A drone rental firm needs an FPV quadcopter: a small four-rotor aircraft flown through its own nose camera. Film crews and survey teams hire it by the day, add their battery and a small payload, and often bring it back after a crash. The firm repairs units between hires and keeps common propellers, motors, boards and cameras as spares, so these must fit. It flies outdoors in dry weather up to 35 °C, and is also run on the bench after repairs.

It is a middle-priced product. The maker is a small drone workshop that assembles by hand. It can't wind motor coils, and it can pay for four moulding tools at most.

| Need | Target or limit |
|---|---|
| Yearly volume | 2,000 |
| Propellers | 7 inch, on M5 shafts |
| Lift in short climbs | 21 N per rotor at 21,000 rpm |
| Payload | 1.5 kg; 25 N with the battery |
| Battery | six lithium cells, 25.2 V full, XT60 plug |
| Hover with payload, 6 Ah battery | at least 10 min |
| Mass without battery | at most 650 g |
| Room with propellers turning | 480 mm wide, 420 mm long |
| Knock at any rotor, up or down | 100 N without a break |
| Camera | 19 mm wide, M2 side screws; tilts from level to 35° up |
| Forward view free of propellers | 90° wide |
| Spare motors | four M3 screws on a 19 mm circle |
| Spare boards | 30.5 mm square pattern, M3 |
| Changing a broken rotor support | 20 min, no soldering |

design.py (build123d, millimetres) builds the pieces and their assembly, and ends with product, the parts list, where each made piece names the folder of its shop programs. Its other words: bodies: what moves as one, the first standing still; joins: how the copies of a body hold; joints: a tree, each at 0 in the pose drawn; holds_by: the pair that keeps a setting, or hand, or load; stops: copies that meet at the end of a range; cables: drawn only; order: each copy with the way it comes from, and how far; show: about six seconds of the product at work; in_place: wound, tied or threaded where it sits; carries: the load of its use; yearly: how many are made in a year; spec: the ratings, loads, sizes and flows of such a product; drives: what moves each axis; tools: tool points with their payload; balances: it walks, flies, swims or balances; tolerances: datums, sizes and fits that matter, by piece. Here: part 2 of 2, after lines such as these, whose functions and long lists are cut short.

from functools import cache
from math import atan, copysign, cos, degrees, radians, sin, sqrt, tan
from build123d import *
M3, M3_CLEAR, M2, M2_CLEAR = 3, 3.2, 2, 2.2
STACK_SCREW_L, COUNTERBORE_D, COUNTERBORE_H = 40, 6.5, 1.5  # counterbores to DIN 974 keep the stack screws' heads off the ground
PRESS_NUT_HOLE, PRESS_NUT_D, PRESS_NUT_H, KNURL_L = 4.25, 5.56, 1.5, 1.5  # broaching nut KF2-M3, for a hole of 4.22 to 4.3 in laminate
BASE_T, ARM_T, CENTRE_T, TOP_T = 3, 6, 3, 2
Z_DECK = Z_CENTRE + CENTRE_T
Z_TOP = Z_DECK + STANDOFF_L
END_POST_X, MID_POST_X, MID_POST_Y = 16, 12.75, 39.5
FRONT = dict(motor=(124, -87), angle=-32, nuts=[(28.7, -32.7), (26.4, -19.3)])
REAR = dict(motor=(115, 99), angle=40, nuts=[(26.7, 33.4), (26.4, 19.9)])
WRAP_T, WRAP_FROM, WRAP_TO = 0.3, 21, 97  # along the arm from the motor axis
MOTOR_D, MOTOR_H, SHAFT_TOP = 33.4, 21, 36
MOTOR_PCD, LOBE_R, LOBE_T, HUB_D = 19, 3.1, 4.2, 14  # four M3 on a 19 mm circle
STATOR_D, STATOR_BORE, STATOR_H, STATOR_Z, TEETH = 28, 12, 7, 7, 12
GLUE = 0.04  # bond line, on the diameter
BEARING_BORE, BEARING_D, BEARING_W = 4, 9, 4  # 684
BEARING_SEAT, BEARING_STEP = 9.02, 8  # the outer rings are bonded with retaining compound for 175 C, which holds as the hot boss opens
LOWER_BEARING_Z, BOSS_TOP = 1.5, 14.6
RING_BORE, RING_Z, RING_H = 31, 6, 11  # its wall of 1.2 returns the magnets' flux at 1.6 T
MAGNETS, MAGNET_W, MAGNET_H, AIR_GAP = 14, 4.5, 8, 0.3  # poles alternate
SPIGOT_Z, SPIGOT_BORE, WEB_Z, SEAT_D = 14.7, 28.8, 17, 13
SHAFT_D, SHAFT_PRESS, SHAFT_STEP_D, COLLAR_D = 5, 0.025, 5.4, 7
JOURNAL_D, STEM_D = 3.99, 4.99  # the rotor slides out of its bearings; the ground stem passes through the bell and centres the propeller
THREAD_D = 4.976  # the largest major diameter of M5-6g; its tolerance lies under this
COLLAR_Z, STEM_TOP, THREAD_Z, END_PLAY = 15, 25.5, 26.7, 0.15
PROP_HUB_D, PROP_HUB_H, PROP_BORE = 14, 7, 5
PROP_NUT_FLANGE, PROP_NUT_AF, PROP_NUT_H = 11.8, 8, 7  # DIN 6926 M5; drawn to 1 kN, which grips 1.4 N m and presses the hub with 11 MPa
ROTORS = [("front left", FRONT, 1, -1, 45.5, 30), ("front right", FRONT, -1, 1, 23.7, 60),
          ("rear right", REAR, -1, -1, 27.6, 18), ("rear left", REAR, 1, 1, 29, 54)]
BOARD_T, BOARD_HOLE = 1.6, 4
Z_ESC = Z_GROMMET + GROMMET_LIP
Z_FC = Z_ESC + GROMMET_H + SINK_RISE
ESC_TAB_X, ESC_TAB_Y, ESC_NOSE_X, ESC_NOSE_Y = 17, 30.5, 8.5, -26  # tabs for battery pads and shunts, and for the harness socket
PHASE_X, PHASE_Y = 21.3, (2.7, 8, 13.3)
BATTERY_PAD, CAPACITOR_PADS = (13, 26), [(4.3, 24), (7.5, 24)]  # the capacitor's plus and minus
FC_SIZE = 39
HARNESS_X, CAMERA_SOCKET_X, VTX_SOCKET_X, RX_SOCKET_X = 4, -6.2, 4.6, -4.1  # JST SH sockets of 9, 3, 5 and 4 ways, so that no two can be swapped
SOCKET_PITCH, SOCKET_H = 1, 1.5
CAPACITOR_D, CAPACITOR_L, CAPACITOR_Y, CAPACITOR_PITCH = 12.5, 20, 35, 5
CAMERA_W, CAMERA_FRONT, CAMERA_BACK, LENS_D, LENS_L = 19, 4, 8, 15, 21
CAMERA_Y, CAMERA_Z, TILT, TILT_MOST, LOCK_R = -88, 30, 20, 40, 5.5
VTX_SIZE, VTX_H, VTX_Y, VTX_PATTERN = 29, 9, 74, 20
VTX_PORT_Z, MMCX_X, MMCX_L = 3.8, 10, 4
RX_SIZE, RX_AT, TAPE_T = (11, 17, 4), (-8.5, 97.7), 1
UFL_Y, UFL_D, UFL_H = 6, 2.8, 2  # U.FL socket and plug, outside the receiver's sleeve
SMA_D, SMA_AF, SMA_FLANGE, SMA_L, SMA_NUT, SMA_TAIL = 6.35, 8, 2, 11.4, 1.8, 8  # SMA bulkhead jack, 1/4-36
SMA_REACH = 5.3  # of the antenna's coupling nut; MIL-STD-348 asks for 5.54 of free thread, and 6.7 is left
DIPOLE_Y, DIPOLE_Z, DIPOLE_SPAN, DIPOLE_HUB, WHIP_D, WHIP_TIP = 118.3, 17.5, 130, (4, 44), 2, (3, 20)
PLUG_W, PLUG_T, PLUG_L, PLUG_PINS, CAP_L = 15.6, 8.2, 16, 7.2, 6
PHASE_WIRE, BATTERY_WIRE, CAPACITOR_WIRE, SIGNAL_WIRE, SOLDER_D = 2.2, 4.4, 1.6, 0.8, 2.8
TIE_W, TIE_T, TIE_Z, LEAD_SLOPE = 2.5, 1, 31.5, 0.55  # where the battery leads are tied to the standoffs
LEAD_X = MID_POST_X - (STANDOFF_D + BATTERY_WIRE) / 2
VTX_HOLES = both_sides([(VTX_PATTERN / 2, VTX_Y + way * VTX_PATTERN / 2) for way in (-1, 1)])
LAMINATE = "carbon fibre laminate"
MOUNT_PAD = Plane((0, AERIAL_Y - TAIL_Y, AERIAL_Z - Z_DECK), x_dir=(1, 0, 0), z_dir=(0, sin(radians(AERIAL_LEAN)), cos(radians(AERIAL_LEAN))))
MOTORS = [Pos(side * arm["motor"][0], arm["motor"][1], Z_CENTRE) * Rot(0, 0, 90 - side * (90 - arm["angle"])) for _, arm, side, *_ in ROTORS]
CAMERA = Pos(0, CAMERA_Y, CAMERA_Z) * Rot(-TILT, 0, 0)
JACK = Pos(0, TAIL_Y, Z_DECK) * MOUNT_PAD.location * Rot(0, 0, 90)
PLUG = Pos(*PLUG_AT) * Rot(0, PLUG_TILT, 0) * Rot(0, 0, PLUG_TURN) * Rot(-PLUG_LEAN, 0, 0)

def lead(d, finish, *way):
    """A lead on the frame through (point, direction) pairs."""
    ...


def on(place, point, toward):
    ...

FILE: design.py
def phase_leads(motor, arm, side):
    """From under the winding along the arm, over the centre plate's edge, to the three side pads of its channel; each ends in a bead of solder."""
    end = 1 if arm is REAR else -1
    lying, landing, inward = PHASE_WIRE / 2 + 0.05, Z_ESC + BOARD_T + PHASE_WIRE / 2, Vector(-side, -end * 0.7, 0)
    leads = []
    for k, pad_y in enumerate(PHASE_Y):
        across, pad = side * end * (k - 1) * (PHASE_WIRE + 0.05), Vector(side * (PHASE_X + 0.5), end * pad_y, landing)
        leads.append(lead(PHASE_WIRE, "black silicone",
                          on(motor, (-9.8, across, 4.3), (-1, 0, -0.75)), on(motor, (-19, across, lying), (-1, 0, 0)),
                          on(motor, (-WRAP_TO, across, lying), (-1, 0, 0)),
                          ((side * (33.2 - 1.9 * k + (arm is FRONT)), end * (20 + 3.3 * k), Z_DECK + 5.2), (-side * 0.4, -end, 0.42)), (pad, inward)))
        leads.append(lead(SOLDER_D, "tin", *[(pad + inward * step + Vector(0, 0, (SOLDER_D - PHASE_WIRE) / 2), inward) for step in (-1, 1.5)]))
    return leads


def battery_lead(side, finish):
    x, y = BATTERY_PAD
    return lead(BATTERY_WIRE, finish, on(PLUG, (side * PLUG_PINS / 2, 0, CAP_L), (0, 0, -1)), on(PLUG, (side * PLUG_PINS / 2, 0, -6), (0, 0, -1)),
                ((side * PLUG_PINS / 2, 88, Z_TOP - 8), (0, -1, 0)), ((side * LEAD_X, 62, Z_TOP - 9.5), (0, -1, -0.2)),
                ((side * LEAD_X, MID_POST_Y, TIE_Z), (0, -1, -LEAD_SLOPE)), ((side * x, y, Z_ESC + BOARD_T + BATTERY_WIRE / 2), (side * 0.9, -1, -0.7)))


def capacitor_lead(side, pad, finish):
    """Stranded 20 AWG, soldered and sleeved on the cropped leg; its arch lets the board move on its grommets."""
    leg, hole = Vector(side * CAPACITOR_PITCH / 2, CAPACITOR_Y, Z_DECK + CAPACITOR_D / 2), Vector(*pad, Z_ESC + BOARD_T)
    way = Vector(hole.X - leg.X, hole.Y - leg.Y).normalized()
    return lead(CAPACITOR_WIRE, finish, (leg, way + Vector(0, 0, 1.3)), (hole - way * 5.2 + Vector(0, 0, 5.2), way), (hole, DOWN))


def harness(colours, *way):
    """Cores side by side at the sockets' pitch: along x, or along a station's third entry."""
    return [lead(SIGNAL_WIRE, colour + " silicone",
                 *[(Vector(point) + Vector(*across or [LEFT]) * (k - (len(colours) - 1) / 2) * SOCKET_PITCH, toward) for point, toward, *across in way])
            for k, colour in enumerate(colours)]


Z_ESC_SOCKET, Z_FC_SOCKET, FC_EDGE = Z_ESC + BOARD_T + SOCKET_H, Z_FC + BOARD_T + SOCKET_H, FC_SIZE / 2
Z_VTX_PORT, Z_RX_TOP = Z_DECK + VTX_PORT_Z, Z_DECK + TAPE_T + RX_SIZE[2]
FORWARD, BACK, UP, DOWN, LEFT, RIGHT = (0, -1, 0), (0, 1, 0), (0, 0, 1), (0, 0, -1), (1, 0, 0), (-1, 0, 0)
AERIAL_WAY = tuple(MOUNT_PAD.z_dir)
camera_leads = harness(["red", "black", "yellow"], ((CAMERA_SOCKET_X, -FC_EDGE, Z_FC_SOCKET), FORWARD), ((-3, -42, 28.5), (0.15, -1, -0.55)),
                       ((0, -60, 22), FORWARD), on(CAMERA, (0, CAMERA_BACK - 2, 4), FORWARD))
for core in camera_leads:
    core["through"][-1][0] = "camera"

# Rails
#   Battery, 22.2 V (25.2 full): six-cell pack on the XT60, 60 A lasting and 140 A in bursts, by two 12 AWG leads to the speed controller and its capacitor.
#     The pack is the pilot's, and as in all such aircraft there is no fuse. Shunts on the speed controller give the flight controller 16.7 mV/A, to 198 A;
#     it counts the charge used, and takes back the throttle so that the mean stays under 60 A and bursts of ten seconds under 140 A.
#     The bridges chop, so the pack gives less than the windings carry: 25 A to hover at 3.2 kg, 73 A with all four motors at their lasting torque
#   Gate rail, 10 V 0.1 A, and 3.3 V 0.1 A: regulators on the speed controller, for its four gate drivers and four microcontrollers
#   5 V and 9 V: 3 A step-down converters on the flight controller, fed through the harness; their sockets pass 1 A each. 3.3 V 0.25 A from the 5 V or USB
# Loads and signals
#   Each motor, 25 A lasting and 45 A peak: one bridge of the speed controller, three 18 AWG leads; it brakes electrically and is timed by its back-EMF
#   Speed controller: four DShot lines and the current signal in the nine-core harness, with two cores for each battery pole.
#     It loses about 6 W in a hover at 3.2 kg, and 18 W in a climb at the lasting torque, through its heat sink, its underside and its fourteen leads:
#     about 0.5 W/K with the air of flight between the decks, 0.1 W/K at rest. Its microcontrollers are rated for 125 C, read their own temperature and cut the power back from 110 C
#   Camera, 5 V 0.15 A: three cores. Video transmitter, 9 V 0.9 A: five cores, with a ground of its own for the video, and a pigtail to the SMA jack.
#   Receiver, 5 V 0.1 A: four cores, coaxial feed to the T antenna. Both coaxial leads lie in a loop, so that they are plugged with the tail mount lifted
#   Gyro and barometer: on the flight controller. Stop: the radio's arming switch and the failsafe end the DShot signal; pulling the XT60 isolates
# The harnesses end in keyed JST SH plugs, the other leads in solder; plugs and hidden solder aren't drawn, and the receiver's cores stop on its sleeve
cables = [
    *[wire for motor, (_, arm, side, *_) in zip(MOTORS, ROTORS) for wire in phase_leads(motor, arm, side)],
    battery_lead(-1, "red silicone"), battery_lead(1, "black silicone"),
    capacitor_lead(-1, CAPACITOR_PADS[0], "red silicone"), capacitor_lead(1, CAPACITOR_PADS[1], "black silicone"),
    *harness(["red", "red", "black", "black", "white", "yellow", "green", "blue", "orange"], ((0, ESC_NOSE_Y, Z_ESC_SOCKET), FORWARD),
             ((HARNESS_X / 2, ESC_NOSE_Y - 5, (Z_ESC_SOCKET + Z_FC_SOCKET) / 2), UP), ((HARNESS_X, -FC_EDGE, Z_FC_SOCKET), BACK)),
    *camera_leads,
    *harness(["red", "black", "black", "yellow", "green"], ((VTX_SOCKET_X, FC_EDGE, Z_FC_SOCKET), BACK), ((0.8, 40, 28), BACK),
             ((2.6, VTX_Y - 8, 27), BACK), ((10.6, VTX_Y, 26), LEFT, FORWARD), ((18.5, VTX_Y, 21.5), DOWN, FORWARD),
             ((VTX_SIZE / 2, VTX_Y, Z_VTX_PORT), RIGHT, FORWARD), ((VTX_SIZE / 2 - 3, VTX_Y, Z_VTX_PORT), RIGHT, FORWARD)),
    *harness(["red", "black", "white", "blue"], ((RX_SOCKET_X, FC_EDGE, Z_FC_SOCKET), BACK), ((-1, 40, 30.3), BACK),
             ((RX_AT[0], 84, 26), (0, 1, -0.1)), ((RX_AT[0], RX_AT[1] - 3, Z_RX_TOP + SIGNAL_WIRE / 2), (0, 1, -0.2))),
    lead(1.8, "copper", ((MMCX_X, VTX_Y + VTX_SIZE / 2 + MMCX_L, Z_VTX_PORT), BACK), ((MMCX_X + 1, 99, 24), UP), ((MMCX_X + 2, 92.5, 30.5), FORWARD),
         ((MMCX_X + 2, 86, 30.5), FORWARD), ((5.5, 79.5, 30), RIGHT), ((-1, 86, 28.5), (0, 1, -0.35)), ((0, 98, 23.4), BACK), on(JACK, (0, 0, -SMA_TAIL), UP)),
    lead(1.1, "black rubber", ((RX_AT[0] + UFL_D / 2, RX_AT[1] + UFL_Y, Z_RX_TOP + UFL_H - 0.6), LEFT), ((-1.8, 99, 19), (0.1, -1, -0.4)), ((-1.5, 94.5, 17), (0, -1, -0.3)),
         ((2.7, 90.3, 16), LEFT), ((7, 94.5, 15.5), BACK), ((7, 101, 15.5), BACK), ((0, 112, DIPOLE_Z), BACK), ((0, DIPOLE_Y - DIPOLE_HUB[0] / 2, DIPOLE_Z), BACK)),
]


# ======== Bodies, joins and order
def copies(piece, count, group=0):
    """The names of so many copies; group counts them off motor by motor."""
    return [f"{piece}-{group * count + k + 1}" for k in range(count)]


def put(names, way=UP, travel=30):
    return {"put": names, "from": list(way), "travel": travel}


def made(folder, material, finish):
    return {"folder": folder, "material": material, "finish": finish}


def bought(name, material, finish, grams, *threads):
    return {"bought": name, "material": material, "finish": finish, "grams": grams, **({"threads": list(threads)} if threads else {})}


def thread(d, pitch, start, end, male=False):
    return {"male": male, "d": d, "pitch": pitch, "from": list(start), "to": list(end)}


CARBON = "#1d1d20 plastic"
bodies = {"frame": ["Centre plate-1"], "camera": ["Camera-1", "Camera lens-1", *copies("Camera screw, thread lock", 4), *copies("Washer", 4, 1)]}
joins, joints, drives, motor_steps = [], [], [], []
for k, (name, arm, side, hand, *_) in enumerate(ROTORS):
    n, propeller_copy = k + 1, f"Propeller {'CCW' if hand > 0 else 'CW'}-{k // 2 + 1}"
    inner_rings, outer_rings, magnets = copies("Bearing inner ring", 2, k), copies("Bearing outer ring", 2, k), copies("Magnet", MAGNETS, k)
    bodies[name + " rotor"] = [f"Bell-{n}", f"Flux ring-{n}", f"Motor shaft-{n}", f"Washer-{n}", f"Shaft screw, thread lock-{n}", f"Prop nut-{n}", propeller_copy, *inner_rings, *magnets]
    # The inner rings are a slip fit on the journal: their balls hold them, and the end screw's washer takes the thrust
    joins += [[f"Stator core-{n}", f"Motor base-{n}", "glue"], [f"Bell-{n}", f"Motor shaft-{n}", "press"], [f"Flux ring-{n}", f"Bell-{n}", "glue"],
              *[[one, f"Motor base-{n}", "glue"] for one in outer_rings],
              *[[one, f"Flux ring-{n}", "glue"] for one in magnets],
              [f"Arm wrap-{n}", f"{'Front' if arm is FRONT else 'Rear'} arm-{1 if side > 0 else 2}", "glue"]]
    joints.append({"name": name + " propeller", "type": "hinge", "on": "frame", "moves": name + " rotor", "at": list(MOTORS[k].position), "axis": [0, 0, hand]})
    # 1300 rpm/V is 7.3 mN m/A: 25 A lasting, 45 A peak; at 21,000 rpm the propeller takes about 0.25 N m and lifts 21 N
    drives.append({"joint": name + " propeller", "by": [f"Stator core-{n}", f"Flux ring-{n}"], "rated": 0.18, "peak": 0.33, "speed": 21000 * 6})
    motor_steps += [  # each rotor is balanced once its magnets have set; the putty isn't drawn
        {"group": f"rotor {n}", "steps": [{"put": [f"Bell-{n}"]}, put([f"Motor shaft-{n}"], DOWN), put([f"Flux ring-{n}"], DOWN), put(magnets, DOWN)]},
        {"group": f"motor {n}", "steps": [
            {"put": [f"Motor base-{n}"]}, put([outer_rings[0], inner_rings[0]], DOWN), put([outer_rings[1], inner_rings[1]]),
            put([f"Stator core-{n}", f"Stator winding-{n}"]), put([f"@rotor {n}"]), put([f"Washer-{n}"], DOWN), put([f"Shaft screw, thread lock-{n}"], DOWN)]},
        put([f"@motor {n}"]), put(copies("Motor screw, thread lock", 4, k), DOWN)]

product = {
    "name": "FPV quadcopter drone, 7 inch",
    "yearly": 2000,
    "pieces": {
        "Centre plate": made("centre_plate", LAMINATE, CARBON),
        "Base plate": made("base_plate", LAMINATE, CARBON),
        "Top plate": made("top_plate", LAMINATE, CARBON),
        "Front arm": made("front_arm", LAMINATE, CARBON),
        "Rear arm": made("rear_arm", LAMINATE, CARBON),
        "Front lip": made("front_lip", LAMINATE, CARBON),
        "Rear lip": made("rear_lip", LAMINATE, CARBON),
        "Camera plate": made("camera_plate", LAMINATE, CARBON),
        "Standoff": made("standoff", "aluminium 6061-T6", "black anodised aluminium"),
        "Motor base": made("motor_base", "aluminium 7075-T6", "aluminium"),
        "Bell": made("bell", "aluminium 7075-T6", "aluminium"),
        "Flux ring": made("flux_ring", "mild steel S235", "nickel"),
        "Motor shaft": {**made("motor_shaft", "stainless steel 420", "stainless steel"), "threads": [thread(SHAFT_D, 0.8, (0, 0, THREAD_Z), (0, 0, SHAFT_TOP), True)]},
        "Propeller CW": made("propeller_cw", "PA6-GF30", "#0e0e12 plastic"),
        "Propeller CCW": made("propeller_ccw", "PA6-GF30", "#0e0e12 plastic"),
        "Tail mount": made("tail_mount", "TPU", "black plastic"),
        "Speed controller": made("speed_controller", "FR4", "black plastic"),
        "Flight controller": made("flight_controller", "FR4", "black plastic"),
        "Heat sink": made("heat_sink", "aluminium 6061-T6", "black anodised aluminium"),
        "Thermal pad": bought("self-adhesive thermal pad, silicone putty 2 mm, 5 W/mK, insulating, die-cut", "silicone", "grey rubber", 7),
        "Stator core": bought("wound motor stator 2807, 12 teeth, 1300 rpm/V, 22.2 V 45 A", "electrical steel M270-35A", "#4d5a50 paint", 15.4),
        "Stator winding": bought("wound motor stator 2807, 12 teeth, 1300 rpm/V, 22.2 V 45 A", "copper", "copper", 7.7),
        "Magnet": bought("arc magnet N52SH, 8 x 4.5 x 1.2", "neodymium", "nickel", 0.32),
        "Bearing outer ring": {"bought": "BEARING 684"},
        "Bearing inner ring": {"bought": "BEARING 684"},
        "Prop nut": bought("DIN6926 M5 flanged nylon-insert lock nut", "steel", "zinc steel", 2.1, thread(SHAFT_D, 0.8, (0, 0, 0), (0, 0, PROP_NUT_H))),
        "Press nut": bought("knurled broaching nut KF2-M3 for laminate, shank 4.68 x 1.5", "steel", "zinc steel", 0.3,
                            thread(M3, 0.5, (0, 0, PRESS_NUT_H), (0, 0, -KNURL_L))),
        "Arm screw, thread lock": {"bought": "ISO7380 M3x14", "finish": "zinc steel"},
        "Deck screw, thread lock": {"bought": "ISO7380 M3x8", "finish": "zinc steel"},
        "Lip screw, thread lock": {"bought": "ISO7380 M3x10", "finish": "zinc steel"},
        "Motor screw, thread lock": {"bought": "ISO7380 M3x10", "finish": "zinc steel"},
        "Stack screw, thread lock": bought("fully threaded socket cap screw M3 x 40, class 8.8", "steel", "zinc steel", 2.2,
                                           thread(M3, 0.5, (0, 0, -1), (0, 0, -STACK_SCREW_L), True)),  # its first nut runs down to the centre plate
        "Stack nut": {"bought": "ISO4032 M3"},
        "Lock nut": {"bought": "ISO10511 M3"},
        "Shaft screw, thread lock": {"bought": "ISO4762 M2x6"},
        "Camera screw, thread lock": {"bought": "ISO4762 M2x6"},
        "Transmitter screw, thread lock": {"bought": "ISO4762 M2x6"},
        "Washer": {"bought": "ISO7089 M2"},
        "Grommet": bought("silicone damping grommet M3 x 8, for a 4 mm hole", "silicone", "red rubber", 0.2),
        "Arm wrap": bought("self-adhesive cloth harness tape, 19 mm", "fabric", "#29292b rubber", 0.8),
        "Capacitor": bought("low-ESR electrolytic capacitor 1000 uF 35 V, 12.5 x 20", "aluminium", "black plastic", 3.8),
        "Camera": bought("FPV camera, 19 mm, 1200 TVL, 5 V 0.15 A", "aluminium", "aluminium", 5,
                         *[thread(M2, 0.4, (side * CAMERA_W / 2, y, 0), (side * (CAMERA_W / 2 - 4.5), y, 0)) for side in (1, -1) for y in (0, LOCK_R)]),
        "Camera lens": bought("FPV camera, 19 mm, 1200 TVL, 5 V 0.15 A", "PC", "black plastic", 3.5),
        "Video transmitter": bought("video transmitter 5.8 GHz in a finned case, 9 V 0.9 A", "aluminium", "aluminium", 16,
                                    *[thread(M2, 0.4, (x, y - VTX_Y, 0), (x, y - VTX_Y, 4.5)) for x, y in VTX_HOLES]),
        "Receiver": bought("radio receiver 915 MHz in heat-shrink, 5 V 0.1 A", "PVC", "black plastic", 1.5),
        "Receiver tape": bought("double-sided foam tape, 1 mm", "foam", "grey rubber", 0.1),
        "SMA jack": bought("SMA bulkhead jack, 11.4 mm thread, on a 70 mm MMCX pigtail", "brass", "gold", 3.5, thread(SMA_D, 0.706, (0, 0, 0), (0, 0, SMA_L), True)),
        "SMA washer": bought("SMA toothed lock washer 6.5 x 10 x 0.5", "phosphor bronze", "gold", 0.2),
        "SMA nut": bought("SMA bulkhead nut 1/4-36", "brass", "gold", 0.4, thread(SMA_D, 0.706, (0, 0, 0), (0, 0, SMA_NUT))),
        "Video antenna": bought("circularly polarised antenna 5.8 GHz, SMA, 60 mm", "ABS", "black plastic", 7, thread(SMA_D, 0.706, (0, 0, SMA_L - SMA_REACH), (0, 0, SMA_L))),
        "T antenna": bought("T dipole antenna 915 MHz with a 50 mm U.FL feed", "TPE", "black plastic", 3.4),
        "Antenna tie": bought("nylon cable tie 2.5 x 100, cut flush", "PA6", "black plastic", 0.1),
        "Cable tie": bought("nylon cable tie 2.5 x 100, cut flush", "PA6", "black plastic", 0.15),
        "Battery plug": bought("XT60 battery plug, male, 60 A, with cap", "PA6", "#f0a828 plastic", 1.6),
        "Plug pin": bought("XT60 battery plug, male, 60 A, with cap", "brass", "gold", 1.2),
        "Plug cap": bought("XT60 battery plug, male, 60 A, with cap", "PA6", "black plastic", 0.6),
        "Battery strap": bought("hook-and-loop battery strap 20 x 250, with a sliding loop", "fabric", "#29292b rubber", 7),
        "Strap loop": bought("hook-and-loop battery strap 20 x 250, with a sliding loop", "fabric", "#29292b rubber", 0.4),
    },
    "tolerances": {
        "Motor base": {"general": "ISO 2768-fH", "datums": [[HUB_D / 2 - 1, 0, 0], [0, 0, LOWER_BEARING_Z + BEARING_W / 2]],
                       "features": [*[{"at": [BEARING_SEAT / 2, 0, z + BEARING_W / 2], "size": "JS7", "position": 0.02, "ra": 1.6} for z in (LOWER_BEARING_Z, BOSS_TOP - BEARING_W)],
                                    {"at": [(STATOR_BORE - GLUE) / 2, 0, STATOR_Z + STATOR_H / 2], "size": "js7", "position": 0.03}]},
        "Motor shaft": {"general": "ISO 2768-fH", "datums": [[JOURNAL_D / 2, 0, BOSS_TOP - BEARING_W], [COLLAR_D / 2 - 0.5, 0, WEB_Z]],
                        "features": [*[{"at": [d / 2, 0, z], "size": "js5", "ra": 0.4}
                                       for d, z in ((JOURNAL_D, BOSS_TOP - BEARING_W), (SHAFT_D + SHAFT_PRESS, WEB_Z + 2), (STEM_D, MOTOR_H + 2))],
                                     {"at": [THREAD_D / 2, 0, (STEM_TOP + THREAD_Z) / 2], "size": "h10"}]},
        **{name: {"datums": [[PROP_HUB_D / 2 - 0.5, 0, 0], [PROP_BORE / 2, 0, PROP_HUB_H / 2]], "features": [{"at": [PROP_BORE / 2, 0, PROP_HUB_H / 2], "size": "H8"}]}
           for name in ("Propeller CW", "Propeller CCW")},
        "Bell": {"general": "ISO 2768-fH", "datums": [[COLLAR_D / 2 - 0.3, 0, WEB_Z], [SHAFT_D / 2, 0, WEB_Z + 2]],
                 "features": [{"at": [SHAFT_D / 2, 0, WEB_Z + 2], "size": "H6"}, {"at": [(RING_BORE - GLUE) / 2, 0, SPIGOT_Z + 1], "size": "js7", "position": 0.03}]},
        "Flux ring": {"general": "ISO 2768-fH", "features": [{"at": [RING_BORE / 2, 0, RING_H / 2], "size": "H7"}]},
    },
    "bodies": bodies,
    "joins": [
        *joins,
        *[[nut, "Centre plate-1", "press"] for nut in copies("Press nut", 8)],
        # The capacitor lies in a bead of silicone that isn't drawn
        ["Capacitor-1", "Centre plate-1", "glue"], ["Receiver tape-1", "Centre plate-1", "glue"], ["Receiver-1", "Receiver tape-1", "glue"],
        ["Thermal pad-1", "Heat sink-1", "glue"],  # by its pressure-sensitive face; the pad comes cured, a neutral grade
        ["Cable tie-1", "Standoff-5", "tie"], ["Cable tie-2", "Standoff-6", "tie"],
        ["Battery strap-1", "Top plate-1", "tie"], ["Strap loop-1", "Battery strap-1", "tie"],
        *[[tie, held, "tie"] for tie in copies("Antenna tie", 2) for held in ("Tail mount-1", "T antenna-1")],
        ["Tail mount-1", "Standoff-7", "press"], ["Tail mount-1", "Standoff-8", "press"],
    ],
    "joints": [
        *joints,
        {"name": "camera tilt", "type": "hinge", "on": "frame", "moves": "camera", "at": [0, CAMERA_Y, CAMERA_Z], "axis": [-1, 0, 0],
         "range": [-TILT, TILT_MOST - TILT], "holds_by": ["Camera plate-1", "Camera-1"]},
    ],
    "stops": [{"joint": "camera tilt", "at": at, "between": ["Camera screw, thread lock-2", "Camera plate-1"]} for at in (-TILT, TILT_MOST - TILT)],
    "drives": drives,
    "tools": [{"on": "Top plate-1", "at": [0, 0, Z_TOP + TOP_T], "payload_kg": 1.5}],
    "carries": [{"on": ["Top plate-1"], "newtons": 25}],  # battery and payload
    "balances": True,
    "cables": cables,
    "order": [
        {"put": ["Centre plate-1"]}, put(copies("Press nut", 8)),
        *[put([arm], DOWN) for arm in copies("Front arm", 2) + copies("Rear arm", 2)], put(["Base plate-1"], DOWN), put(copies("Arm screw, thread lock", 8), DOWN),
        put(copies("Stack screw, thread lock", 4), DOWN, 50), put(copies("Stack nut", 4)),
        put(copies("Standoff", 8)), put(copies("Deck screw, thread lock", 4, 2), DOWN), put(["Front lip-1", "Rear lip-1"], DOWN), put(copies("Lip screw, thread lock", 4), DOWN),
        *motor_steps,
        {"group": "speed controller", "steps": [{"put": ["Speed controller-1"]}, put(copies("Grommet", 4))]}, put(["@speed controller"], UP, 40),
        put(["Capacitor-1"], UP, 40), {"put": copies("Arm wrap", 4), "in_place": "wound"}, {"put": copies("Cable tie", 2), "in_place": "tied"},
        {"group": "heat sink", "steps": [{"put": ["Heat sink-1"]}, put(["Thermal pad-1"], DOWN)]}, put(["@heat sink"], UP, 40),
        {"group": "flight controller", "steps": [{"put": ["Flight controller-1"]}, put(copies("Grommet", 4, 1))]}, put(["@flight controller"]),
        put(copies("Lock nut", 4)),
        put(["Video transmitter-1"], UP, 40), put(copies("Transmitter screw, thread lock", 4), DOWN), put(["Receiver tape-1"], UP, 40), put(["Receiver-1"], UP, 40),
        {"group": "tail", "steps": [{"put": ["Tail mount-1"]}, put(["T antenna-1"]), {"put": copies("Antenna tie", 2), "in_place": "tied"},
                                    put(["SMA jack-1"], [-v for v in AERIAL_WAY]), *[put([one], AERIAL_WAY) for one in ("SMA washer-1", "SMA nut-1")]]},
        put(["@tail"], UP, 45), put(["Video antenna-1"], AERIAL_WAY),
        {"group": "camera", "steps": [
            {"put": ["Camera-1", "Camera lens-1"]}, put(["Camera plate-1"], LEFT), put(copies("Washer", 2, 2), LEFT), put(copies("Camera screw, thread lock", 2), LEFT),
            put(["Camera plate-2"], RIGHT), put(copies("Washer", 2, 3), RIGHT), put(copies("Camera screw, thread lock", 2, 1), RIGHT)]},
        put(["@camera"], UP, 45),
        put(["Top plate-1"]), put(copies("Deck screw, thread lock", 8)),
        {"put": ["Battery strap-1", "Strap loop-1"], "in_place": "tied"},
        put(["Plug cap-1", "Battery plug-1", *copies("Plug pin", 2)]),
        put(copies("Propeller CW", 2) + copies("Propeller CCW", 2)), put(copies("Prop nut", 4)),
    ],
    "show": [
        {"move": {"camera tilt": -TILT}, "seconds": 0.6}, {"move": {"camera tilt": TILT_MOST - TILT}, "seconds": 0.9},
        *[{"move": {joint["name"]: 360 * turn for joint, turn in zip(joints, turns)}, "seconds": 1.2, "steady": True}
          for turns in ((1, 1, 1, 1), (4, 4, 4, 4), (6, 6, 8, 8), (10, 8, 12, 10))],
    ],
    "spec": {"grams": 645, "size": [385, 340, None], "volts": 25.2, "rpm": 21000, "use": "outdoor",
             "mates": [["Motor shaft-1", "M5"], ["Motor base-1", "PCD 19"], ["Centre plate-1", "holes 30.5"]],
             "loads": [{"on": f"Motor base-{k + 1}", "newtons": 21, "way": list(UP), "at": list(motor.position)} for k, motor in enumerate(MOTORS)]},
}
